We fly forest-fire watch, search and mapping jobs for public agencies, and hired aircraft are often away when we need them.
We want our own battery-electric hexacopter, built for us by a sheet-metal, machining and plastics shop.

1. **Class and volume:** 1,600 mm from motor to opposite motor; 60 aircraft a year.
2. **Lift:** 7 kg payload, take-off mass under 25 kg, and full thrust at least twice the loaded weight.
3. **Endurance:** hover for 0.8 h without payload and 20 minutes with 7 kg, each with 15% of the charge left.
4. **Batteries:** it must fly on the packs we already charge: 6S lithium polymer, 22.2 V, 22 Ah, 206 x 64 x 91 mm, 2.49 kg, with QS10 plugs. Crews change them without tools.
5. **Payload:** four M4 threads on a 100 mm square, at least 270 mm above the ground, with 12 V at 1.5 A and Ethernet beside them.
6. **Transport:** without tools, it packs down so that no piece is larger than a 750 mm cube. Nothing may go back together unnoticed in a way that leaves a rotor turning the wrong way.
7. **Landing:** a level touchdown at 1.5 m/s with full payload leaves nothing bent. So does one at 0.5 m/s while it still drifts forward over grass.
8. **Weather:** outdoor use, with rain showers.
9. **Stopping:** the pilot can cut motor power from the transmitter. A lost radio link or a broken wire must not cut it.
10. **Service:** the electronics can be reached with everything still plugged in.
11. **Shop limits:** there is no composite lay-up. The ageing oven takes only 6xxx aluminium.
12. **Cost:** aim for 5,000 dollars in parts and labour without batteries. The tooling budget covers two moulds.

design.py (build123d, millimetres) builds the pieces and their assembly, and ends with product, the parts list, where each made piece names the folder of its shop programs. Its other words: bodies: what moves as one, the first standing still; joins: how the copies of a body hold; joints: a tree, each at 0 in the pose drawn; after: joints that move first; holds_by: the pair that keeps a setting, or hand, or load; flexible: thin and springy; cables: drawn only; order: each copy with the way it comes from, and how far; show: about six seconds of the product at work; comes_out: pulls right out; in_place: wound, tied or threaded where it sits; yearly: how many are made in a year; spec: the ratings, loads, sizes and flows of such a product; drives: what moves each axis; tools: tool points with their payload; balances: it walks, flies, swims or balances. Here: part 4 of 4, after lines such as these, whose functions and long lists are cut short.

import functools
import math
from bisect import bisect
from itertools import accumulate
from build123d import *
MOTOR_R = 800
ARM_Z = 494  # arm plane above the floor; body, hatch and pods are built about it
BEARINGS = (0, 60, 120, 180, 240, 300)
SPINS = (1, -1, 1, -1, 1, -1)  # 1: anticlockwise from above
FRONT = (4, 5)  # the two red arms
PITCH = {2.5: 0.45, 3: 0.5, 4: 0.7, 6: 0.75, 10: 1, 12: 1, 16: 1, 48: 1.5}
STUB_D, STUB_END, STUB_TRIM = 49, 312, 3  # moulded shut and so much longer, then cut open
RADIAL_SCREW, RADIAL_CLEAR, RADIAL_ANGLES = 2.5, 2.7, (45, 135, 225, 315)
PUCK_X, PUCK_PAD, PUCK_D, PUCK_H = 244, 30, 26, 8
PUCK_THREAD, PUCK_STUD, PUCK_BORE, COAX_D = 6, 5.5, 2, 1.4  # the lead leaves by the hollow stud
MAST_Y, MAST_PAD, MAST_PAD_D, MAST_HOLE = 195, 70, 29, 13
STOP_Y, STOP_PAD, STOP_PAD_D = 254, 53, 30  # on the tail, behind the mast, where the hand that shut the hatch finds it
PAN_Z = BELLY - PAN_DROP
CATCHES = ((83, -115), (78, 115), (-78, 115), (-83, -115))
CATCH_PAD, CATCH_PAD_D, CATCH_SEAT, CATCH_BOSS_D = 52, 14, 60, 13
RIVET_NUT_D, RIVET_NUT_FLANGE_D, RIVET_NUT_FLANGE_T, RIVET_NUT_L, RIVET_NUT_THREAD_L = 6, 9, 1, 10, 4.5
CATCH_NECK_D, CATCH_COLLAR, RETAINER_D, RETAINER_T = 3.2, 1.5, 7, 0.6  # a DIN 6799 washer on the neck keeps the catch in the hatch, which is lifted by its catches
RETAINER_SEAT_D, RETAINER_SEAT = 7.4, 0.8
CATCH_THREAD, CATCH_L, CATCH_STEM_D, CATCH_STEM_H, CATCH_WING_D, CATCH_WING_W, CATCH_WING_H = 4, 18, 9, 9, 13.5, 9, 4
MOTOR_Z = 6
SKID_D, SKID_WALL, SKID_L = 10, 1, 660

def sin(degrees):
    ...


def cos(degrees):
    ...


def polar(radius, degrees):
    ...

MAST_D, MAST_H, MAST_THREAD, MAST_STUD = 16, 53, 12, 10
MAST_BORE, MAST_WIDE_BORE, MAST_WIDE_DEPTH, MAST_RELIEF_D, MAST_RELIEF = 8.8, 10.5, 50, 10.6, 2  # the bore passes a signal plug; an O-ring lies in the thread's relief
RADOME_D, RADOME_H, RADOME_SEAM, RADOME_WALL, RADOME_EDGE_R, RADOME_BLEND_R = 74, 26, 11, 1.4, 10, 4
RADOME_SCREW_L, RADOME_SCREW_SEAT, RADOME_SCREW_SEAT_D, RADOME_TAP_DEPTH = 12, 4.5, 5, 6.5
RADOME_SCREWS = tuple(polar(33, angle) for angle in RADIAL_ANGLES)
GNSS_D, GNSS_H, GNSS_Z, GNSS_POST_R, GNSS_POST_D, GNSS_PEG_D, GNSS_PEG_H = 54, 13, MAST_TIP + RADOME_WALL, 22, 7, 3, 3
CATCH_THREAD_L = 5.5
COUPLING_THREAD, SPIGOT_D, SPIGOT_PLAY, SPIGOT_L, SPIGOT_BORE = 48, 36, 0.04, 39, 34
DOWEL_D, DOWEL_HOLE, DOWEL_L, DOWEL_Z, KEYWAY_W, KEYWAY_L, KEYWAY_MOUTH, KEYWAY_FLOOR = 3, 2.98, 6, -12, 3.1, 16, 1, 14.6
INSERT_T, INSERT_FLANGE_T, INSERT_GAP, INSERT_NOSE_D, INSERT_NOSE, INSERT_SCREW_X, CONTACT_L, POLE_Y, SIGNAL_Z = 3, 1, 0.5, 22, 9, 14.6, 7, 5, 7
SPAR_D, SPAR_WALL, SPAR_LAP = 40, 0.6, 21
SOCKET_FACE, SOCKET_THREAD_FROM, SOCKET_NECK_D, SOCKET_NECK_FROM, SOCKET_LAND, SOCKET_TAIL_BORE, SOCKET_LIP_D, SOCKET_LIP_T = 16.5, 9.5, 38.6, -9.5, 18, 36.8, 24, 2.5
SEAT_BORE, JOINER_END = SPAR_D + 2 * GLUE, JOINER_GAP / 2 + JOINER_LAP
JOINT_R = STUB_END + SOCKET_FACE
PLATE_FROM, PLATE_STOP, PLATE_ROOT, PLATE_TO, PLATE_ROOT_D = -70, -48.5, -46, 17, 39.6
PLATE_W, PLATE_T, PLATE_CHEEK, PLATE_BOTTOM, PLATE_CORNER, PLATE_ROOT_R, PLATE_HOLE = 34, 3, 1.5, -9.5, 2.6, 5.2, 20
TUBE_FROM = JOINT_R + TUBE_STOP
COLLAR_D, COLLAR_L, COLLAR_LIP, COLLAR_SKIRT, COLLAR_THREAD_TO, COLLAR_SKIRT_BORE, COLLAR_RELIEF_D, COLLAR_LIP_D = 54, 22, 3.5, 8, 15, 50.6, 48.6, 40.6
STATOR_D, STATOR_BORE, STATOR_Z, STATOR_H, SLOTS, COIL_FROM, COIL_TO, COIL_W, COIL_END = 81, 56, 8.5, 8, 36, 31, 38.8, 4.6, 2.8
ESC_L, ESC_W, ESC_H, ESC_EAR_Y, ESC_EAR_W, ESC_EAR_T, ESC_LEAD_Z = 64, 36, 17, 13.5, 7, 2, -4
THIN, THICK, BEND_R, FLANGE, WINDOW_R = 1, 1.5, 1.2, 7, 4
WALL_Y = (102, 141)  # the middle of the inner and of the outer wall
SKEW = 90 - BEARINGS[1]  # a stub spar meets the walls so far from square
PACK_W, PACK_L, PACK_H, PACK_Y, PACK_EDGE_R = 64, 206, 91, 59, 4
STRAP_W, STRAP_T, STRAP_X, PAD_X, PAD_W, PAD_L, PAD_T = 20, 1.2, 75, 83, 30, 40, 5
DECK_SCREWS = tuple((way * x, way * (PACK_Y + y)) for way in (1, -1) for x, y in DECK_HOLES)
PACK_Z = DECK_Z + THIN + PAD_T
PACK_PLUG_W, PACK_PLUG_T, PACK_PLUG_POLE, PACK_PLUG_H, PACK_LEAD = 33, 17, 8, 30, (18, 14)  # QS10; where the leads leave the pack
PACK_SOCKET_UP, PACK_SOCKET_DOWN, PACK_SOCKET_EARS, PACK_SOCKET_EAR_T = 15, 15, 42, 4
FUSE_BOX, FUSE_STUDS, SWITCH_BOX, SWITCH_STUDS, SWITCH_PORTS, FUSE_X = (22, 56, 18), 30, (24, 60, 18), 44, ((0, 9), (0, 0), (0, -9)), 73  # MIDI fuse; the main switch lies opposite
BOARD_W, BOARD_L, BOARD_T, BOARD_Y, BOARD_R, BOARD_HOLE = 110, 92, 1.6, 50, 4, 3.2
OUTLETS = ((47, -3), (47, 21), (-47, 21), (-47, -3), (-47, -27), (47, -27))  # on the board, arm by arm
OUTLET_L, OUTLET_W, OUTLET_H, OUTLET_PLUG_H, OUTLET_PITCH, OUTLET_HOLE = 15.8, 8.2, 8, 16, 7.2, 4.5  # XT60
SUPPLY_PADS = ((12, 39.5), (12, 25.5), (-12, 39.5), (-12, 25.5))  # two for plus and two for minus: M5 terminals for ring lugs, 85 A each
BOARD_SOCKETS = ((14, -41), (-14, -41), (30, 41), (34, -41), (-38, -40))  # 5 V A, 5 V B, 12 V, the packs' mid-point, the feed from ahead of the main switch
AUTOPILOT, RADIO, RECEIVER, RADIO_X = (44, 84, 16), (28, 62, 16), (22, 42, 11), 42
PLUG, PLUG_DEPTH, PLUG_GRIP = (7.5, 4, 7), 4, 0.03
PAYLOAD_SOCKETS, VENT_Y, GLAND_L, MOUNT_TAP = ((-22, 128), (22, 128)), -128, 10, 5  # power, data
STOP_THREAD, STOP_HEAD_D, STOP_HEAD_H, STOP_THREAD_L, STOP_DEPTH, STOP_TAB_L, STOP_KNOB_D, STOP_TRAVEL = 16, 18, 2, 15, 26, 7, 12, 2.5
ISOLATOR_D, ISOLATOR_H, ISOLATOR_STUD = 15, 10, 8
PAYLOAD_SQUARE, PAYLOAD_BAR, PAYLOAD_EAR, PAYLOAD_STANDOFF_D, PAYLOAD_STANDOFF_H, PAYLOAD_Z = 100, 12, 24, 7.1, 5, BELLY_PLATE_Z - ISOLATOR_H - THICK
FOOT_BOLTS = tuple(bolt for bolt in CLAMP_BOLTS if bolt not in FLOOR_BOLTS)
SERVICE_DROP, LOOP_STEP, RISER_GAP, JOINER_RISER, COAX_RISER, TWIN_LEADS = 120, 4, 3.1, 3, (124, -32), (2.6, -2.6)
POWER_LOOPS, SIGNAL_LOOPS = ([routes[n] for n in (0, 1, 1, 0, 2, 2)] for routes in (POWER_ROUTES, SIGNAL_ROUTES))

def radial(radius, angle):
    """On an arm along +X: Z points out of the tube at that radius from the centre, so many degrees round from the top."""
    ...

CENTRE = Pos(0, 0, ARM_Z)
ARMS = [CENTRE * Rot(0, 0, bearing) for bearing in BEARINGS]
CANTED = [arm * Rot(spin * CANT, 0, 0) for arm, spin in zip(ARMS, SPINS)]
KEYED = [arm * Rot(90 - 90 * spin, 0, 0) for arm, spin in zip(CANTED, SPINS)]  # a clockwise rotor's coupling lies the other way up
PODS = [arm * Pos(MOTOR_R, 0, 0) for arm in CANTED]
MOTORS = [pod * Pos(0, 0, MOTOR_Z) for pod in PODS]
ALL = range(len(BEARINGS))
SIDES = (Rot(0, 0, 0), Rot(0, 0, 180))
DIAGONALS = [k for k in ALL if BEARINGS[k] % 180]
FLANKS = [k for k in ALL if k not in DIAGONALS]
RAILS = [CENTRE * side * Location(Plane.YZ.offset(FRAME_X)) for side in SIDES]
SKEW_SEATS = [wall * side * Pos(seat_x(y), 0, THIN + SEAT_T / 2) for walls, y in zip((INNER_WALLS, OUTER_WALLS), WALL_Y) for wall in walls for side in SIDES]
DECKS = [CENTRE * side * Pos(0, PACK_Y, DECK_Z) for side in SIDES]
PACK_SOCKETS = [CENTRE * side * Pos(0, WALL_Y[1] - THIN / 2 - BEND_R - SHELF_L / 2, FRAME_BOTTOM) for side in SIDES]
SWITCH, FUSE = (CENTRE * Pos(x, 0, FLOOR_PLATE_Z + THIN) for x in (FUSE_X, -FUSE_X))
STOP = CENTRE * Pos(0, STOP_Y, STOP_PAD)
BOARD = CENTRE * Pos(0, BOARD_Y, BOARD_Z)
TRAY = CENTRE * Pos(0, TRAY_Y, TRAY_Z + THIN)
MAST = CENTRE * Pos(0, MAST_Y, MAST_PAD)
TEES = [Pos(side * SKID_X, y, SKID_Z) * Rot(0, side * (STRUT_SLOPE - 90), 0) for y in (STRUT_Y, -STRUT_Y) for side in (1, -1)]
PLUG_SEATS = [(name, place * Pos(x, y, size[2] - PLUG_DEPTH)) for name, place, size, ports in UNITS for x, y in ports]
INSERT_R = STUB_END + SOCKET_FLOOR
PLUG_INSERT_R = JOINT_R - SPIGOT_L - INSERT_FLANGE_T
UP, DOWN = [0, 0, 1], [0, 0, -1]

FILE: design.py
# A collar leaves its thread after 5 turns; the rest of its range is a plain slide by hand
# A catch leaves its rivet nut after 6.5 turns. The hatch then rises as far as the catches' heads, and comes away with them.
COLLAR_TURNS, CATCH_TURNS, ARM_PULL, HATCH_LIFT = 30, 7.5, 44, 5
PEAK_RPM, RATED_NM, PEAK_NM, PAYLOAD_KG, THRUST_N = 3700, 1.6, 2.5, 7, 69


def spot(place, x=0, y=0, z=0):
    return [round(v, 3) for v in (place * Pos(x, y, z)).position]


def way(place, x=0, y=0, z=0):
    return [round(v, 5) for v in (place * Pos(x, y, z)).position - place.position]


def copies(name, count, group=0):
    """So many copies of a piece, or the next such group."""
    return [f"{name}-{group * count + n + 1}" for n in range(count)]


def of(k, name):
    """Arm k's copy of a piece."""
    if name == "Propeller":
        return f"Propeller {'CCW' if SPINS[k] > 0 else 'CW'}-{k // 2 + 1}"
    if name in ("Arm tube", "Pod") and k in FRONT:
        return f"Front {name.lower()}-{FRONT.index(k) + 1}"
    return f"{name}-{k + 1}"


def made(folder, material, finish, *threads):
    return {"folder": folder, "material": material, "finish": finish, **({"threads": list(threads)} if threads else {})}


def bought(name, material, finish, grams, *threads, **more):
    return {"bought": name, "material": material, "finish": finish, "grams": grams, **({"threads": list(threads)} if threads else {}), **more}


def thread(male, d, start, end):
    return {"male": male, "d": d, "pitch": PITCH[d], "from": [0, 0, start], "to": [0, 0, end]}


def put(names, direction, travel, **more):
    return {"put": [names] if isinstance(names, str) else names, "from": direction, "travel": travel, **more}


def first(name):
    return {"put": [name]}


def group(name, *steps):
    return {"group": name, "steps": list(steps)}


def radial_steps(k, names):
    return [put(screw, way(CANTED[k] * radial(0, angle), z=1), 12) for screw, angle in zip(names, RADIAL_ANGLES)]


def arm_steps(k):
    """The motor, the arm round it, and the arm into its socket. Motor screws and speed controller go in through the pod's open floor.

    Each bearing is pressed on the shaft by its inner ring, while its outer ring is free or slides in wet adhesive: no force passes the balls.
    """
    out, back, up, down, n = way(ARMS[k], 1), way(ARMS[k], -1), way(PODS[k], z=1), way(PODS[k], z=-1), k + 1
    (lower_outer, upper_outer), (lower_inner, upper_inner) = copies("Bearing outer ring", 2, k), copies("Bearing inner ring", 2, k)
    return [
        group(
            f"bell {n}", first(of(k, "Motor bell")), put(of(k, "Motor shaft"), up, 40), put(of(k, "Magnet ring"), down, 30),
            put([upper_outer, upper_inner], down, 25), put(of(k, "Bearing spacer"), down, 20),
        ),
        group(
            f"drive {n}", first(of(k, "Motor base")), put(of(k, "Stator"), up, 25), put(f"@bell {n}", up, 40),
            put([lower_outer, lower_inner], down, 15), put(of(k, "Shim"), down, 10), put(of(k, "Circlip"), down, 10),
        ),
        group(
            f"arm {n}", first(of(k, "Spigot")), put(of(k, "Arm O-ring"), back, 50), put(of(k, "Plug insert"), back, 25), put(of(k, "Collar O-ring"), out, 40), put(of(k, "Collar"), out, 60),
            put(of(k, "Arm tube"), out, 40), *radial_steps(k, copies("Arm screw", 4, 2 * k)), put(of(k, "Motor plate"), out, 30), *radial_steps(k, copies("Arm screw", 4, 2 * k + 1)),
            put(of(k, "Lead bush"), out, 75), put(of(k, "Pod"), out, 110), put(of(k, "Pod screw"), down, 12), put(f"@drive {n}", up, 50), put(copies("Motor screw", 4, k), down, 50),
            put(of(k, "Speed controller"), down, 40), put(copies("Controller screw", 2, k), down, 35),
        ),
        put(f"@arm {n}", out, 60),
    ]


def propeller_steps(k):
    up = way(PODS[k], z=1)
    return [put(of(k, "Propeller"), up, 40), put(of(k, "Clamp disc"), up, 10), put(copies("Propeller screw", 4, k), up, 25)]


def socket_steps(k):
    """Each spar is bonded to its socket on the bench, and goes in through its stub into the seats; the joiner goes on the first side spar."""
    out, back = way(ARMS[k], 1), way(ARMS[k], -1)
    steps = [
        group(f"socket {k + 1}", first(of(k, "Socket")), put(of(k, "Dowel"), way(KEYED[k], y=1), 12), put(SPARS[k], back, 30), {"put": [of(k, "Stub seal")], "in_place": "wound"}),
        put(f"@socket {k + 1}", out, STUB_END + SPAR_D - (WALL_Y[0] if k in DIAGONALS else 0)), *radial_steps(k, copies("Stub screw", 4, k)),
    ]
    if k == FLANKS[0]:
        steps += [group("joiner", first("Spar joiner-1"), put("Joiner grommet-1", DOWN, 15)), {"put": ["@joiner"], "path": [way(ARMS[k], -JOINER_END), [0, 0, -200]]}]
    return steps


def lead_steps(k):
    """The insert goes in last, with its leads drawn through ahead of it."""
    return [put(of(k, "Socket insert"), way(ARMS[k], 1), 60), put(copies("Insert screw", 2, k), way(ARMS[k], 1), 60)]


def seat_steps(name, n, away, screws):
    return [put(f"{name}-{n + 1}", away, 10), put(copies("Seat screw", 4, screws), [-v for v in away], 12)]


def wall_steps(s):
    """An inner and an outer wall make one end of the frame."""
    n, out, back = s + 1, way(SIDES[s], y=1), way(SIDES[s], y=-1)
    inner_seats, outer_seats = ([step for ring in (start, start + 1) for step in seat_steps("Skew seat", ring, out, ring)] for start in (2 * s, 4 + 2 * s))
    inner_nuts, outer_nuts = ([put(TAB_NUTS[wall, s, r], way(RAILS[r], z=-1), 8) for r in (0, 1)] for wall in ("Inner wall", "Outer wall"))
    return [
        group(
            f"outer wall {n}", first(f"Outer wall-{n}"), put(copies("Lip nut", 4, s), out, 8), *outer_nuts, *outer_seats,
            put(f"Battery socket-{n}", DOWN, 2 * PACK_SOCKET_UP), put(copies("Socket screw", 2, s), UP, 90),
        ),
        group(
            f"end {n}", first(f"Inner wall-{n}"), put(FOOT_NUTS[s], UP, 8), *inner_nuts, put(copies("Gusset nut", 2, s), back, 8), put(copies("Grommet", 2, s), back, 8), *inner_seats,
            put(f"@outer wall {n}", out, 40), put(copies("Lip screw", 4, s), back, 10), put(copies("Gusset screw", 2, s), out, 10), put(f"Bay liner-{n}", back, 10),
        ),
    ]


def rail_steps(r):
    out = way(RAILS[r], z=1)
    return [first(f"Deck rail-{r + 1}"), put(RAIL_NUTS[r], DOWN, 8), *seat_steps("Spar seat", r, out, len(SKEW_SEATS) + r)]


def frame_steps():
    """On the bench, where every screw and bond is in the open."""
    ends = [step for s in (0, 1) for step in (put(f"@end {s + 1}", way(RAILS[0], z=-1), 30), put(TAB_ENDS["Inner wall", s, 0] + TAB_ENDS["Outer wall", s, 0], way(RAILS[0], z=1), 12))]
    return [
        *rail_steps(0), *wall_steps(0), *wall_steps(1), *ends,
        group("rail 2", *rail_steps(1)), put("@rail 2", way(RAILS[1], z=1), 30), put(copies("Tab screw", 8, 1), way(RAILS[1], z=1), 12),
    ]


def strut_steps(s):
    steps = [first(f"Strut-{s + 1}")]
    for n in (2 * s, 2 * s + 1):
        steps += [put(f"Tee-{n + 1}", way(TEES[n], z=-1), 25), put(f"Strut clamp-{n + 1}", UP, 25), put(f"Clamp pin-{n + 1}", [0, 1, 0], 50)]
    return [group(f"strut {s + 1}", *steps)]


def skid_steps(s):
    return [
        put(f"Skid-{s + 1}", [0, -1, 0], SKID_L), *(put(f"Tee screw-{n + 1}", way(TEES[n], 1), 12) for n in (s, s + 2)),
        put(f"Front sleeve-{s + 1}", [0, -1, 0], SKID_L / 2), put(f"Rear sleeve-{s + 1}", [0, 1, 0], SKID_L / 2),
    ]


def deck_steps(s):
    """A deck carries no wiring, and drops straight in beside the spars; so does a pack."""
    n = s + 1
    return [
        group(f"deck {n}", first(f"Battery deck-{n}"), put(copies("Battery pad", 2, s), UP, 5)), put(f"@deck {n}", UP, 160), put(copies("Deck screw", 4, s), UP, 180),
        group(f"pack {n}", first(f"Battery-{n}"), {"put": [f"Lifting loop-{n}"], "in_place": "tied"}),
    ]


def lead(d, colour, corners, body="frame"):
    """A cable through these corners, each bent round at 3.2 diameters."""
    points = [Vector(*corner) for corner in corners]
    ways = [(b - a).normalized() for a, b in zip(points, points[1:])]
    through = [(points[0], ways[0])]
    for point, before, after in zip(points[1:], ways, ways[1:]):
        setback = max(3.2 * d * math.tan(math.radians(before.get_angle(after)) / 2), d)
        through += [(point - before * setback, before), (point + after * setback, after)]
    through.append((points[-1], ways[-1]))
    return {"d": d, "finish": f"{colour} rubber", "through": [[body, [round(v, 2) for v in point], [round(v, 4) for v in heading]] for point, heading in through]}


def plug_top(unit, n):
    """Where the lead leaves the plug in a unit's nth socket."""
    return spot([place for name, place in PLUG_SEATS if name == f"{unit}-1"][n], z=PLUG[2])


def at_height(point, z):
    return [point[0], point[1], ARM_Z + z]


def across(start, level, by):
    """From a socket straight to that level, and along it by these x, y."""
    return [start, at_height(start, level), *(spot(CENTRE, x, y, level) for x, y in by)]


def hop(d, colour, start, end, level, *by):
    return lead(d, colour, [*across(start, level, by), at_height(end, level), end])


def to_socket(k, y, z, level):
    """From under the decks into a spar, by the inner wall's grommet or the joiner's, and along it to the socket's pole at y, z."""
    if k in DIAGONALS:
        aside, up = 0.8 * y, 3
        riser = (WALL_Y[0] - RISER_GAP) / cos(SKEW) - aside * cos(BEARINGS[k]) / sin(BEARINGS[k])
    else:
        aside, up, riser = y, 0, JOINER_RISER
    stations = ((riser, aside, level), (riser, aside, up), (INSERT_R - 60, aside, up))
    return [*(spot(ARMS[k], *station) for station in stations), *(spot(CANTED[k], r, y, z) for r in (INSERT_R - 25, INSERT_R))]


def along_arm(k, y, z):
    """Snaked inside the tube, so that the speed controller comes out of its pod as far as its plugs."""
    start, (end_y, end_z) = PLUG_INSERT_R + INSERT_FLANGE_T + KEYWAY_L, (0.44 * y, PLATE_BOTTOM + (-1.2 if z else ESC_LEAD_Z))
    slack = [(TUBE_FROM + 70 + 42 * n, y, 11 * (-1) ** n) for n in range(7)]
    ends = ((MOTOR_R + PLATE_FROM - 10, end_y, end_z), (MOTOR_R - ESC_L / 2, end_y, end_z))
    return [spot(CANTED[k], *station) for station in ((start, y, z), (TUBE_FROM + 40, y, z), *slack, *ends)]

def arm_cables(k):
    body, cables, side, signal_z = f"arm {k + 1}", [], math.copysign(1, cos(BEARINGS[k])), SPINS[k] * SIGNAL_Z
    level, *by = POWER_LOOPS[k]
    for colour, pole, height in (("red", 1, level), ("black", -1, level - LOOP_STEP)):
        (x, y), pole_y = OUTLETS[k], pole * SPINS[k] * POLE_Y
        plug = spot(BOARD, x, y + pole * OUTLET_PITCH / 2, BOARD_T + OUTLET_H + OUTLET_PLUG_H)
        cables.append(lead(3.4, colour, [*across(plug, height, [(side * x, y) for x, y in by]), *to_socket(k, pole_y, 0, height)]))
        cables.append(lead(3.4, colour, along_arm(k, pole_y, 0), body))
    level, *by = SIGNAL_LOOPS[k]
    cables.append(lead(2, "white", [*across(plug_top("Flight controller", k), level, [(side * x, y) for x, y in by]), *to_socket(k, 0, signal_z, level)]))
    cables.append(lead(2, "white", along_arm(k, 0, signal_z), body))
    for angle in (-360 / SLOTS, 0, 360 / SLOTS):
        (x, y), z = polar(COIL_TO - 1.5, angle), PLATE_BOTTOM + ESC_LEAD_Z
        corners = ((ESC_L / 2, z), (ESC_L / 2 + 9, z), (ESC_L / 2 + 9, MOTOR_Z - 4), (x, MOTOR_Z + STATOR_Z - COIL_END))
        cables.append(lead(2.4, "black", [spot(PODS[k], r, y, height) for r, height in corners], body))
    return cables


def battery_cables():
    """Board, main switch, rear pack, fuse and front pack lie in series. Each of the board's four terminals has a lead of its own."""
    cables = []
    for deck, socket in zip(DECKS, PACK_SOCKETS):
        for colour, pole in (("red", 1), ("black", -1)):
            pack, plug = spot(deck, pole * PACK_LEAD[0], PACK_LEAD[1], THIN + PAD_T + PACK_H), spot(socket, pole * PACK_PLUG_POLE, 0, PACK_SOCKET_UP + PACK_PLUG_H)
            cables.append(hop(6, colour, pack, plug, PACK_Z + PACK_H + 19.5))
    rear_plus, rear_minus, front_plus = (spot(PACK_SOCKETS[s], pole * PACK_PLUG_POLE, 0, -PACK_SOCKET_DOWN) for s, pole in ((0, 1), (0, -1), (1, 1)))
    front_minus = [spot(PACK_SOCKETS[1], -PACK_PLUG_POLE - x, 0, -PACK_SOCKET_DOWN) for x in TWIN_LEADS]
    switch_in, switch_out = spot(SWITCH, 0, SWITCH_STUDS / 2, SWITCH_BOX[2]), [spot(SWITCH, x, -SWITCH_STUDS / 2, SWITCH_BOX[2]) for x in TWIN_LEADS]
    fuse_rear, fuse_front = (spot(FUSE, 0, y / 2, FUSE_BOX[2]) for y in (FUSE_STUDS, -FUSE_STUDS))
    terminals = [spot(BOARD, *pad, BOARD_T) for pad in SUPPLY_PADS]
    return [
        *cables, hop(6, "red", rear_plus, switch_in, -104, (0, 5)), hop(6, "blue", rear_minus, fuse_rear, -79, (0, 5)), hop(6, "blue", front_plus, fuse_front, -112, (0, -5)),
        hop(5, "red", switch_out[0], terminals[0], -112, (85, 70)), hop(5, "red", switch_out[1], terminals[1], -94, (50, 55)),
        hop(5, "black", front_minus[0], terminals[2], -87, (45, -45)), hop(5, "black", front_minus[1], terminals[3], -88, (-45, 55)),
    ]


def avionics_cables():
    supply_a, supply_b, payload_supply, mid_point, auxiliary = (spot(BOARD, x, y, BOARD_T) for x, y in BOARD_SOCKETS)
    payload_power, payload_data = (spot(CENTRE, x, y, PAN_Z + GLAND_L) for x, y in PAYLOAD_SOCKETS)
    port, receiver = functools.partial(plug_top, "Flight controller"), spot(MAST, z=MAST_H + GNSS_Z)
    tail = [spot(CENTRE, 0, STOP_Y, -40), spot(STOP, z=-STOP_DEPTH - STOP_TAB_L)]
    cables = [
        hop(3, "orange", spot(SWITCH, -7, SWITCH_STUDS / 2, SWITCH_BOX[2]), auxiliary, -112, (40, 35)),
        hop(2, "grey", supply_a, port(6), -112), hop(2, "grey", supply_b, port(7), -107), hop(3, "grey", payload_supply, payload_power, -125),
        hop(2, "blue", spot(FUSE, 7, FUSE_STUDS / 2, FUSE_BOX[2]), mid_point, -105, (-15, -5)),
        hop(3.5, "black", receiver, port(8), -84, (-15, 25)),
        hop(2, "white", port(9), plug_top("Radio", 0), -109), hop(2, "white", port(10), plug_top("Control receiver", 0), -112),
        lead(2, "yellow", [*across(plug_top("Main switch", 0), -80, ((60, 80), (20, 110), (40, 170))), *tail]),
        hop(2, "yellow", port(11), plug_top("Main switch", 1), -112, (40, -30)),
        hop(2, "yellow", plug_top("Control receiver", 1), plug_top("Main switch", 2), -107, (60, -15)),
        hop(2, "green", [payload_data[0] - 1.5, *payload_data[1:]], port(12), -109, (15, -5)),
        hop(3, "green", [payload_data[0] + 1.5, *payload_data[1:]], plug_top("Radio", 1), -99, (25, 115)),
    ]
    for side, size, level, by in ((1, RADIO, -83, (95, 15)), (-1, RECEIVER, -87, (-40, 0))):  # up outside the rail, and along the spar into the puck's stud
        jack, over_spar = spot(TRAY, side * RADIO_X, 4 - size[1] / 2, size[2]), (SPAR_D + COAX_D) / 2 + 0.1
        wing = [spot(CENTRE, side * x, y, z) for x, y, z in ((*COAX_RISER, level), (*COAX_RISER, over_spar), (PUCK_X - 50, 0, over_spar), (PUCK_X, 0, over_spar), (PUCK_X, 0, PUCK_PAD))]
        cables.append(lead(COAX_D, "black", [*across(jack, level, [by]), *wing]))
    return cables


ALU, SHEET_ALU, STRONG_ALU = "aluminium 6061-T6", "aluminium 5052-H32", "aluminium 7075-T6"
BLACK, BRIGHT, WHITE_PAINT, RED_PAINT = "black anodised", "aluminium", "white paint", "#e8261c paint"
MOTOR_KIT = "frameless outrunner motor 8108, 36N42P, 100 KV, 12S, 30 A"
STOP_KIT = "panel push button 16 mm, latching, changeover contact, flush, sealed, 3 A, lit 12 V"
SPARS = dict(zip(FLANKS + DIAGONALS, copies("Spar", 2) + copies("Stub spar", 4)))
SEATED = ["Stub spar-2", "Stub spar-1", "Stub spar-4", "Stub spar-3"] * 2  # the spar in each skew seat
RAIL_NUTS = [[name for name, (x, _) in zip(copies("Clinch nut", 8), DECK_SCREWS) if x * side > 0] for side in (1, -1)]
FOOT_NUTS = [[name for name, (_, y) in zip(copies("Clamp nut", 4, 1), FOOT_BOLTS) if y * end > 0] for end in (1, -1)]
TAB_ENDS = {(wall, s, r): copies("Tab screw", 2, 4 * r + 2 * n + (s + r) % 2) for n, wall in enumerate(("Inner wall", "Outer wall")) for s in (0, 1) for r in (0, 1)}  # wall, end, rail
TAB_NUTS = {tab: [name.replace("screw", "nut") for name in screws] for tab, screws in TAB_ENDS.items()}

product = {
    "name": "Industrial hexacopter, 1,600 mm",
    "yearly": 60,
    "pieces": {
        "Body": made("body", "PP", "white plastic"),
        "Belly pan": made("belly_pan", "PA12", WHITE_PAINT),
        "Hatch": made("hatch", "PA12", WHITE_PAINT),
        "Catch": made("catch", "stainless steel 303", "stainless steel", thread(True, CATCH_THREAD, -CATCH_L, CATCH_THREAD_L - CATCH_L)),
        "Mast": made("mast", ALU, WHITE_PAINT, thread(True, MAST_THREAD, -MAST_STUD, -MAST_RELIEF)),
        "Radome base": made("radome_base", "PA12", WHITE_PAINT),
        "Radome cap": made("radome_cap", "PA12", WHITE_PAINT, *({**thread(False, RADIAL_SCREW, 0, 0), "from": [x, y, RADOME_SEAM], "to": [x, y, RADOME_SEAM + RADOME_TAP_DEPTH]} for x, y in RADOME_SCREWS)),
        "Inner wall": made("inner_wall", SHEET_ALU, BLACK),
        "Outer wall": made("outer_wall", SHEET_ALU, BLACK),
        "Spar seat": made("spar_seat", ALU, BLACK),
        "Skew seat": made("skew_seat", ALU, BLACK),
        "Spar": made("spar", STRONG_ALU, BLACK),
        "Stub spar": made("stub_spar", STRONG_ALU, BLACK),
        "Spar joiner": made("spar_joiner", ALU, BLACK),
        "Bay liner": made("bay_liner", "foam", "#3a3b3e plastic"),
        "Floor plate": made("floor_plate", SHEET_ALU, BLACK),
        "Deck rail": made("deck_rail", SHEET_ALU, BLACK),
        "Battery deck": made("battery_deck", ALU, BLACK),
        "Avionics tray": made("avionics_tray", ALU, BLACK),
        "Belly plate": made("belly_plate", ALU, BLACK),
        "Payload plate": made("payload_plate", ALU, BLACK),
        "Power board": made("power_board", "FR4", "green"),
        "Strut": made("strut", STRONG_ALU, "#2a2b2e paint"),
        "Strut clamp": made("strut_clamp", ALU, BLACK),
        "Tee": made("tee", ALU, BRIGHT),
        "Skid": made("skid", STRONG_ALU, BLACK),
        "Front sleeve": made("sleeve", "foam", "#cf4a48 plastic"),
        "Rear sleeve": made("sleeve", "foam", "#3a3b3e plastic"),
        "Socket": made("socket", ALU, BLACK, thread(True, COUPLING_THREAD, SOCKET_THREAD_FROM, SOCKET_FACE)),
        "Spigot": made("spigot", ALU, BLACK),
        "Collar": made("collar", ALU, BLACK, thread(False, COUPLING_THREAD, COLLAR_SKIRT, COLLAR_THREAD_TO)),
        "Arm tube": made("arm_tube", ALU, WHITE_PAINT),
        "Front arm tube": made("arm_tube", ALU, RED_PAINT),
        "Pod": made("pod", "PA6", WHITE_PAINT),
        "Front pod": made("pod", "PA6", RED_PAINT),
        "Motor plate": made("motor_plate", ALU, BLACK),
        "Motor base": made("motor_base", ALU, BLACK),
        "Motor bell": made("motor_bell", ALU, BLACK),
        "Motor shaft": made("motor_shaft", "stainless steel 303", "stainless steel"),
        "Bearing spacer": made("bearing_spacer", ALU, BRIGHT),
        "Clamp disc": made("clamp_disc", ALU, BRIGHT),
        "Stator": bought(MOTOR_KIT, "copper on silicon steel", "copper", 115),
        "Magnet ring": bought(MOTOR_KIT, "steel and neodymium magnets", "blackened steel", 62),
        "Propeller CCW": bought("carbon propeller 28 x 9.2 inch, anticlockwise", "carbon fibre over foam", "#45474d plastic", 90),
        "Propeller CW": bought("carbon propeller 28 x 9.2 inch, clockwise", "carbon fibre over foam", "#45474d plastic", 90),
        "Speed controller": bought("brushless speed controller 60 A, 12S (52 V), potted, with plugs on its leads", "aluminium", BLACK, 70),
        "Socket insert": bought("round socket insert, 2 x 40 A and signal, floating contacts, keyed", "PA6", "yellow plastic", 11),
        "Plug insert": bought("round plug insert, 2 x 40 A and signal, keyed", "PA6", "yellow plastic", 11),
        "Battery": bought("lithium polymer pack 6S 22.2 V 22 Ah 25C, with protection board and thermistor", "lithium polymer", "#23272e plastic", 2490),
        "Strap": bought("hook-and-loop battery strap 20 x 400", "fabric", "#c0281e plastic", 6, flexible=True),
        "Lifting loop": bought("webbing lifting strap 15 x 400, with a sewn loop", "fabric", "#e0b020 plastic", 4.5, flexible=True),
        "Battery pad": bought("self-adhesive non-slip sponge pad 40 x 30 x 5", "rubber", "black rubber", 2),
        "Battery socket": bought("QS10-S anti-spark panel socket, 180 A, 400 A peak, with two M3 inserts", "PA6", "black plastic", 36, *({**thread(False, 3, 0, 0), "from": [x / 2, 0, 0], "to": [x / 2, 0, -PACK_SOCKET_EAR_T]} for x in (PACK_SOCKET_EARS, -PACK_SOCKET_EARS))),
        "Battery plug": bought("QS10-S plug, 180 A, 400 A peak", "PA6", "black plastic", 30),
        "Main fuse": bought("MIDI fuse 125 A 58 V in a covered holder with two M5 studs", "PA6", "black plastic", 28),
        "Main switch": bought(
            "latching solid-state battery switch 60 V, 200 A, 400 A peak, with precharge, current sensor, set and reset inputs, coded stop input, "
            "12 V lamp output, unswitched auxiliary output fused at 3 A, minus lead and two M5 studs", "aluminium", BLACK, 60,
        ),
        "Stop switch": bought(STOP_KIT, "stainless steel", "stainless steel", 13.7, thread(True, STOP_THREAD, 0, -STOP_THREAD_L)),
        "Stop button": bought(STOP_KIT, "stainless steel", "#c0281e paint", 2.3),
        "Stop switch nut": bought("thin panel nut M16x1, hexagon 18, 3 thick, brass", "brass", "nickel", 2.4, thread(False, STOP_THREAD, 0, 3)),
        "Grommet": bought("rubber grommet for a 20 mm hole in 1 mm sheet, bore 18", "rubber", "black rubber", 0.4, flexible=True),
        "Joiner grommet": bought("rubber edging grommet for a 20 mm hole in a 2.5 mm wall, bore 18", "rubber", "black rubber", 0.5, flexible=True),
        "Lead bush": bought("rubber grommet for a 12 mm hole in a 2.5 mm wall, bore 10", "rubber", "black rubber", 0.2, flexible=True),
        "Arm outlet": bought("XT60 board socket, 60 A", "PA6", "yellow plastic", 3.5),
        "Outlet plug": bought("XT60 plug, 60 A", "PA6", "yellow plastic", 4),
        "Flight controller": bought("flight controller with two inertial units and barometer, two 5 V inputs, 2.5 W", "aluminium", "grey anodised", 60),
        "Radio": bought("data and video radio 2.4 GHz, serial and Ethernet ports, 5 V 4 W", "aluminium", "#2a56a8 paint", 45),
        "Control receiver": bought("control receiver 900 MHz with two serial outputs, 5 V 0.5 W", "ABS", "black plastic", 12),
        "Satellite receiver": bought("GNSS receiver with compass and patch antenna, 5 V 0.5 W", "FR4 and ceramic", "green plastic", 30),
        "Link antenna": bought("puck antenna 26 x 8, sealed stud mount M6 x 0.75, with coaxial lead", "ASA", "white plastic", 8, thread(True, PUCK_THREAD, -PUCK_STUD, 0)),
        "Signal plug": bought("keyed signal plug, 1.25 mm pitch", "PA6", "white plastic", 0.2),
        "Payload socket": bought("sealed panel socket M8, 4 pins, 30 V 3 A, M10 x 1", "brass", "nickel", 7, thread(True, 10, -GLAND_L, 0)),
        "Payload data socket": bought("sealed panel socket M8, 8 pins, screened, 30 V 1.5 A, M10 x 1", "brass", "nickel", 7, thread(True, 10, -GLAND_L, 0)),
        "Panel nut": bought("thin panel nut M10x1, hexagon 14, 3 thick, brass", "brass", "nickel", 2.51, thread(False, 10, 0, 3)),
        "Mast nut": bought("thin panel nut M12x1, hexagon 17, 4 thick, brass", "brass", "nickel", 4.95, thread(False, MAST_THREAD, 0, 4)),
        "Radome screw": bought("slotted cheese-head screw M2.5x12, brass, head painted white", "brass", WHITE_PAINT, 0.7, thread(True, RADIAL_SCREW, -RADOME_SCREW_L, 0)),
        "Vent": bought("membrane vent M10 x 1, with its seal", "PA6", "black plastic", 2, thread(True, 10, -GLAND_L, 0)),
        "Hatch gasket": bought("self-adhesive extra-soft foam tape 4 x 3, 5 kPa at 25%", "foam", "black rubber", 2, flexible=True),
        "Pan seal": bought("self-adhesive closed-cell foam tape 8 x 3, white", "foam", "white plastic", 3, flexible=True),
        "Stub seal": bought("self-adhesive closed-cell foam tape 10 x 4", "foam", "black rubber", 0.6, flexible=True),
        "Spar wrap": bought("self-adhesive closed-cell foam tape 50 x 2", "foam", "black rubber", 1.4, flexible=True),
        "Damper": bought("hollow silicone damper ball 14 x 11, push-in for 7 mm holes in 1 mm sheet, for 30 to 50 g: 0.36 N/mm along, 0.25 across", "silicone", "#2a56a8 plastic", 0.7, flexible=True),
        "Isolator": bought("fail-safe rubber mount 15 x 10 M4, stud and tapped hole", "rubber on steel plates", "black rubber", 6, thread(True, 4, -ISOLATOR_STUD, 0), thread(False, 4, ISOLATOR_H, ISOLATOR_H - MOUNT_TAP)),
        "Rivet nut": bought("blind rivet nut M4, flat head, sheet 0.5-3, steel", "zinc steel", "zinc steel", 1.38, thread(False, CATCH_THREAD, RIVET_NUT_THREAD_L - RIVET_NUT_L, -RIVET_NUT_L)),
        "Circlip": bought("shaft circlip DIN 471 15 x 1, groove 14.3 x 1.1", "spring steel", "blackened steel", 0.72, flexible=True),
        "Shim": bought("narrow shim ring 15 x 18 x 0.5, steel", "steel", "steel", 0.3),
        "Bearing outer ring": {"bought": "BEARING 6802"},
        "Bearing inner ring": {"bought": "BEARING 6802"},
        "Arm O-ring": {"bought": "ORING 36x1.5"},
        "Collar O-ring": {"bought": "ORING 38x1.5"},
        "Catch O-ring": {"bought": "ORING 4x1.5"},
        "Mast O-ring": {"bought": "ORING 10.5x1.5"},
        "Radome O-ring": {"bought": "ORING 57x1.5"},
        "Catch retainer": {"bought": "DIN6799 3.2", "flexible": True},
        "Mast washer": {"bought": "ISO7089 M12"},
        "Dowel": {"bought": "ISO2338 3x6"},
        "Mast pin": {"bought": "ISO2338 2x6"},
        "Clamp pin": {"bought": "ISO2338 4x32"},
        "Standoff": {"bought": "STANDOFF M3x10"},
        "Payload standoff": {"bought": "STANDOFF M4x5"},
        **{name: {"bought": "CLINCH M3"} for name in ("Clinch nut", "Tab nut", "Lip nut", "Gusset nut", "Floor nut")},
        "Clamp nut": {"bought": "CLINCH M4"},
        "Isolator nut": {"bought": "ISO10511 M4"},
        "Antenna nut": {"bought": "ISO4035 M6x0.75"},
        "Clamp bolt": {"bought": "ISO7380 M4x30"},
        "Payload screw": {"bought": "ISO7380 M4x6"},
        "Motor screw": {"bought": "ISO10642 M3x8"},
        "Propeller screw": {"bought": "ISO7380 M3x16", "finish": "stainless steel"},
        "Stub screw": {"bought": "ISO4762 M2.5x3", "finish": "blackened steel"},
        "Arm screw": {"bought": "ISO10642 M2.5x4", "finish": "blackened steel"},
        "Insert screw": {"bought": "ISO10642 M2.5x6"},
        "Pod screw": {"bought": "ISO7380 M2.5x5"},
        **{name: {"bought": "ISO7380 M3x6"} for name in ("Controller screw", "Board screw")},
        **{name: {"bought": "ISO7380 M3x5"} for name in ("Seat screw", "Tab screw", "Lip screw", "Gusset screw", "Floor screw", "Deck screw", "Socket screw")},
        "Tee screw": {"bought": "ISO4762 M3x8", "finish": "stainless steel"},
    },
    "bodies": {
        "frame": ["Body-1"],
        "hatch": ["Hatch-1", "Hatch gasket-1", *copies("Catch retainer", 4)],
        **{f"catch {n}": [f"Catch-{n}", f"Catch O-ring-{n}"] for n in range(1, 5)},
        "stop button": ["Stop button-1"],
        **{f"arm {k + 1}": [
            *(of(k, name) for name in ("Spigot", "Arm O-ring", "Collar O-ring", "Plug insert", "Arm tube", "Pod", "Pod screw", "Motor plate", "Lead bush", "Speed controller", "Motor base", "Stator")),
            *copies("Arm screw", 8, k), *copies("Controller screw", 2, k), *copies("Motor screw", 4, k), *copies("Bearing outer ring", 2, k),
        ] for k in ALL},
        **{f"collar {k + 1}": [of(k, "Collar")] for k in ALL},
        **{f"rotor {k + 1}": [
            *(of(k, name) for name in ("Motor shaft", "Bearing spacer", "Shim", "Circlip", "Motor bell", "Magnet ring", "Propeller", "Clamp disc")), *copies("Bearing inner ring", 2, k), *copies("Propeller screw", 4, k),
        ] for k in ALL},
    },
    # Each bell is balanced with its magnet ring, by putty under its rim
    # Screws without a lock nut go in with threadlocker, which is not listed. Only the radome's go in dry, since it isn't meant for plastic; the O-ring keeps them taut
    "joins": [
        ["Hatch gasket-1", "Hatch-1", "glue"],
        ["Pan seal-1", "Belly pan-1", "glue"],
        ["Belly pan-1", "Floor plate-1", "glue"],  # an elastic adhesive, which also seals the clamps' holes
        *(join for k, name in SPARS.items() for join in ([of(k, "Stub seal"), name, "glue"], [of(k, "Stub seal"), "Body-1", "press"])),
        *([name, "Body-1", "crimp"] for name in copies("Rivet nut", 4)),
        *([f"{wall}-{s + 1}", f"Deck rail-{r + 1}", "glue"] for wall, s, r in TAB_ENDS),
        *([f"Inner wall-{n}", f"Outer wall-{n}", "glue"] for n in (1, 2)),
        *([name, "Floor plate-1", "press"] for name in (*copies("Standoff", 4), *copies("Floor nut", 4), *copies("Clamp nut", 4))),
        *([name, "Payload plate-1", "press"] for name in copies("Payload standoff", 4)),
        *([name, of(k, "Socket"), "glue"] for k, name in SPARS.items()),
        *([name, spar, "glue"] for name, spar in zip((*copies("Skew seat", 8), *copies("Spar seat", 2)), (*SEATED, *copies("Spar", 2)))),
        *([name, f"Spar-{n}", "glue"] for n in (1, 2) for name in ("Spar joiner-1", f"Spar wrap-{n}")),
        ["Joiner grommet-1", "Spar joiner-1", "snap"],
        *([name, f"Inner wall-{s + 1}", "snap"] for s in (0, 1) for name in copies("Grommet", 2, s)),
        *([f"Bay liner-{n}", f"Inner wall-{n}", "glue"] for n in (1, 2)),
        *([name, plate, "snap"] for name in copies("Damper", 4) for plate in ("Floor plate-1", "Avionics tray-1")),
        *([name, f"Deck rail-{s + 1}", "press"] for s in (0, 1) for name in RAIL_NUTS[s]),
        *([name, f"{wall}-{s + 1}", "press"] for (wall, s, _), nuts in TAB_NUTS.items() for name in nuts),
        *([name, f"Outer wall-{s + 1}", "press"] for s in (0, 1) for name in copies("Lip nut", 4, s)),
        *([name, f"Inner wall-{s + 1}", "press"] for s in (0, 1) for name in (*FOOT_NUTS[s], *copies("Gusset nut", 2, s))),
        *([f"Lifting loop-{n}", f"Battery-{n}", "tie"] for n in (1, 2)),
        *([name, f"Battery deck-{s + 1}", "glue"] for s in (0, 1) for name in copies("Battery pad", 2, s)),
        *([name, f"{other}-{s + 1}", "tie"] for s in (0, 1) for name in copies("Strap", 2, s) for other in ("Battery", "Battery deck")),
        # The three units on the tray stick on double-sided tape
        *([f"{name}-1", "Avionics tray-1", "glue"] for name in ("Flight controller", "Radio", "Control receiver")),
        # Battery, outlet and signal plugs hold by their contacts' grip or their latch, and pull out by hand
        *([f"Battery plug-{n}", f"Battery socket-{n}", "press"] for n in (1, 2)),
        *([of(k, "Outlet plug"), of(k, "Arm outlet"), "press"] for k in ALL),
        *([name, unit, "press"] for name, (unit, _) in zip(copies("Signal plug", len(PLUG_SEATS)), PLUG_SEATS)),
        ["Mast pin-1", "Mast-1", "press"],
        *([f"{name}-1", "Radome base-1", "glue"] for name in ("Mast", "Satellite receiver")),
        *(join for n in range(4) for join in (
            [f"Clamp pin-{n + 1}", f"Strut clamp-{n + 1}", "press"], [f"Strut-{n // 2 + 1}", f"Tee-{n + 1}", "glue"], [f"Skid-{n % 2 + 1}", f"Tee-{n + 1}", "glue"],
        )),
        *([f"{end} sleeve-{n}", f"Skid-{n}", "press"] for end in ("Front", "Rear") for n in (1, 2)),  # the foam is stretched on
        *([of(k, "Arm outlet"), "Power board-1", "solder"] for k in ALL),
        *([of(k, a), of(k, b), how] for k in ALL for a, b, how in (
            ("Dowel", "Socket", "press"), ("Plug insert", "Spigot", "glue"), ("Spigot", "Arm tube", "glue"), ("Motor plate", "Arm tube", "glue"), ("Lead bush", "Motor plate", "snap"),
            ("Arm tube", "Pod", "glue"), ("Stator", "Motor base", "glue"), ("Magnet ring", "Motor bell", "glue"), ("Motor shaft", "Motor bell", "press"),
        )),
        *([ring, of(k, "Motor base"), "glue"] for k in ALL for ring in copies("Bearing outer ring", 2, k)),
        *([ring, of(k, "Motor shaft"), "press"] for k in ALL for ring in copies("Bearing inner ring", 2, k)),
    ],
    "joints": [
        *({"name": f"arm {k + 1}", "type": "slide", "on": "frame", "moves": f"arm {k + 1}", "at": spot(ARMS[k], JOINT_R), "axis": way(ARMS[k], 1), "range": [0, ARM_PULL],
           "comes_out": True, "after": {f"collar {k + 1}": 360 * COLLAR_TURNS}, "holds_by": [of(k, "Collar"), of(k, "Spigot")]} for k in ALL),
        *({"name": f"collar {k + 1}", "type": "screw", "on": "frame", "moves": f"collar {k + 1}", "at": spot(ARMS[k], JOINT_R), "axis": way(ARMS[k], 1),
           "pitch": PITCH[COUPLING_THREAD], "range": [0, 360 * COLLAR_TURNS], "comes_out": True} for k in ALL),
        *({"name": f"rotor {k + 1}", "type": "hinge", "on": f"arm {k + 1}", "moves": f"rotor {k + 1}", "at": spot(MOTORS[k], z=STATOR_Z), "axis": way(MOTORS[k], z=1)} for k in ALL),
        *({"name": f"catch {n + 1}", "type": "screw", "on": "frame", "moves": f"catch {n + 1}", "at": spot(CENTRE, x, y, CATCH_PAD), "axis": UP,
           "pitch": PITCH[CATCH_THREAD], "range": [0, 360 * CATCH_TURNS], "comes_out": True} for n, (x, y) in enumerate(CATCHES)),
        {"name": "hatch", "type": "slide", "on": "frame", "moves": "hatch", "at": spot(CENTRE, z=CATCH_SEAT), "axis": UP, "range": [0, HATCH_LIFT],
         "comes_out": True, "after": {f"catch {n + 1}": 360 * CATCH_TURNS for n in range(len(CATCHES))}, "holds_by": "hand"},  # shut, the catches hold it; freed, it is lifted away by them
        {"name": "stop button", "type": "slide", "on": "frame", "moves": "stop button", "at": spot(STOP), "axis": DOWN, "range": [0, STOP_TRAVEL], "holds_by": ["Stop button-1", "Stop switch-1"]},
    ],
    "drives": [{"joint": f"rotor {k + 1}", "by": [of(k, "Stator"), of(k, "Magnet ring")], "rated": RATED_NM, "peak": PEAK_NM, "speed": 6 * PEAK_RPM} for k in ALL],
    "tools": [{"on": "Payload plate-1", "at": spot(CENTRE, z=PAYLOAD_Z), "payload_kg": PAYLOAD_KG}],
    "balances": True,
    # 44.4 V: two 6S packs in series through the 180 A anti-spark plugs and, on the blue link, the 125 A fuse; 8 AWG (200 C) to the 200 A main switch; two 10 AWG leads and two 85 A terminals a pole on the board.
    #   24 A in hover, 45 A loaded, 80 A at the motors' rated torque, and 155 A at their peak. Plugs, switch and terminals bear the peak for good, and the fuse is the weakest link.
    #   Rotors 1 to 6: 30 A blade fuse on the board, outlet, 14 AWG pair, arm plug pair, 60 A speed controller, three phase leads, stator; 26 A peak each. No brakes or encoders.
    #   Each speed controller takes its white signal lead from the flight controller, through the same plug pair.
    # The main switch feeds the drives, and latches: it wakes off, and changes only on a command. An open lead, a reset or a lost link leaves it as it is, and on link loss the aircraft returns home.
    #   The button on the tail is pressed in after the hatch is shut; its one contact then sets the switch. Let out, its other contact resets it and cuts every drive. The switch feeds its 12 V lamp (yellow lead).
    #   The button starts nothing: the rotors turn only when the pilot, standing clear, arms them from the transmitter, and they are disarmed from there before anyone walks up.
    #   The stop for turning rotors is the transmitter's guarded switch. Held for a second, it resets the main switch by a coded frame from the control receiver (yellow lead), without the flight controller.
    #   The ground station can disarm them too, by the data radio. Pulling a battery plug isolates everything.
    # 5 V A: a 2 A converter on the board, fed from ahead of the main switch by its fused auxiliary output (orange lead, which also gives the switch its minus). So the avionics run with the drives dead.
    # 5 V B: a second one, fed from the drives' rail. Each is fused at its input, and has a grey lead to its own input of the flight controller; either carries all the avionics, 1.5 A.
    #   Lead A also brings the voltage of both packs and, by the thin blue lead from the fuse (10k in its lug), of the front pack alone, so that each pack is watched.
    #   The main switch reports its state and the current on a third yellow lead, which has a second minus core.
    #   The flight controller gives 5 V to the control receiver, the radio (white leads) and, up the mast, the satellite receiver, and reads them; each radio has a coaxial lead to its puck.
    # 12 V: a third converter on the drives' rail, fused at 2 A before and after, on a grey lead to the payload socket in the belly pan.
    #   The data socket beside it has two green leads: Ethernet to the radio for the video, and CAN and trigger to the flight controller.
    "cables": [*(cable for k in ALL for cable in arm_cables(k)), *battery_cables(), *avionics_cables()],
    "order": [
        *frame_steps(),
        group(
            "antenna", first("Radome base-1"), put("Mast-1", DOWN, 15), put("Satellite receiver-1", UP, 15), put("Radome O-ring-1", UP, 12), put("Radome cap-1", UP, 20), put(copies("Radome screw", 4), DOWN, 20), put("Mast pin-1", DOWN, 18), put("Mast O-ring-1", DOWN, 15),
        ),
        group(
            "hull", first("Body-1"), put(copies("Rivet nut", 4), UP, 30), put(["Stop switch-1", "Stop button-1"], UP, 50), {"put": ["Stop switch nut-1"], "path": [[0, 0, -50], [0, -STOP_Y, 0], [0, 0, -200]]},
            put("@antenna", UP, 25), *({"put": [name], "path": [[0, 0, -20], [0, -MAST_Y, 0], [0, 0, 60]]} for name in ("Mast washer-1", "Mast nut-1")),
            put(copies("Link antenna", 2), UP, 15), *({"put": [name], "path": [[0, 0, -20], way(side, 100)]} for name, side in zip(copies("Antenna nut", 2), SIDES)),
        ),
        # The frame stands on its feet in the jig, and the hull is lowered over it into a cradle.
        put("@hull", UP, 220),
        *(step for k in ALL for step in socket_steps(k)),
        {"put": copies("Spar wrap", 2), "in_place": "wound"},
        *(step for k in ALL for step in lead_steps(k)),
        group("board", first("Power board-1"), put(copies("Arm outlet", 6), UP, 12)),
        group("tray", first("Avionics tray-1"), put(["Flight controller-1", "Radio-1", "Control receiver-1"], UP, 10)),
        group("pan", first("Belly pan-1"), {"put": ["Pan seal-1"], "in_place": "wound"}, put(["Payload socket-1", "Payload data socket-1", "Vent-1"], DOWN, 20), put(copies("Panel nut", 3), UP, 20)),
        group("payload mount", first("Payload plate-1"), put(copies("Payload standoff", 4), UP, 10)),
        group("belly", first("Belly plate-1"), put(copies("Isolator", 4), DOWN, 15), put(copies("Isolator nut", 4), UP, 12), put("@payload mount", DOWN, 10), put(copies("Payload screw", 4), DOWN, 12)),
        *strut_steps(0),
        *strut_steps(1),
        group(
            "undercarriage", first("Floor plate-1"), put(copies("Standoff", 4), DOWN, 15), put(copies("Floor nut", 4), DOWN, 8), put(copies("Clamp nut", 4), UP, 8), put(copies("Damper", 4), UP, 15),
            put("@pan", DOWN, 60), put("@strut 1", DOWN, 30), put("@strut 2", DOWN, 30), put("@belly", DOWN, 30), put(copies("Clamp bolt", 4), DOWN, 50), *skid_steps(0), *skid_steps(1),
            put(["Main fuse-1", "Main switch-1"], UP, 60), put(copies("Floor screw", 4), UP, 60), put("@board", UP, 60), put(copies("Board screw", 4), UP, 60), put("@tray", UP, 60),
            put(copies("Outlet plug", 6), UP, 40), put(copies("Signal plug", len(PLUG_SEATS)), UP, 40),
        ),
        # The leads are plugged in and bolted on while the undercarriage stands that much lower.
        put("@undercarriage", DOWN, SERVICE_DROP),
        put(copies("Clamp bolt", 4, 1), DOWN, 50),
        *deck_steps(0),
        *deck_steps(1),
        *(step for k in ALL for step in arm_steps(k)),
        put("@pack 1", UP, 160),
        put("@pack 2", UP, 160),
        {"put": copies("Strap", 4), "in_place": "tied"},
        put(copies("Battery plug", 2), UP, 180),
        group(
            "hatch", first("Hatch-1"), put("Hatch gasket-1", DOWN, 40), put(copies("Catch O-ring", 4), UP, 10), put(copies("Catch", 4), UP, 35),
            {"put": copies("Catch retainer", 4), "path": [[0, 0, -RETAINER_SEAT - 1], [-RETAINER_D, 0, 0], [0, 0, -30]]},
        ),
        put("@hatch", UP, 50),
        *(step for k in ALL for step in propeller_steps(k)),
    ],
    "show": [
        {"move": {f"rotor {k + 1}": SPINS[k] * 360 for k in ALL}, "seconds": 1.5},
        {"move": {f"rotor {k + 1}": SPINS[k] * 2160 for k in ALL}, "seconds": 2.5, "steady": True},
        {"move": {f"rotor {k + 1}": SPINS[k] * 3600 + 360 for k in ALL}, "seconds": 2, "steady": True},
    ],
    "spec": {
        "grams": 11000,
        "volts": 44.4,
        "watts": 1050,  # hovering empty
        "run_hours": 0.8,  # with 15% of the charge left
        "mates": [["Payload plate-1", "holes 100"]],
        "loads": [{"on": "Payload plate-1", "newtons": 9.81 * PAYLOAD_KG, "way": DOWN}, *({"on": of(k, "Motor plate"), "newtons": THRUST_N, "way": way(MOTORS[k], z=1), "at": spot(MOTORS[k])} for k in (0, 1))],
    },
}
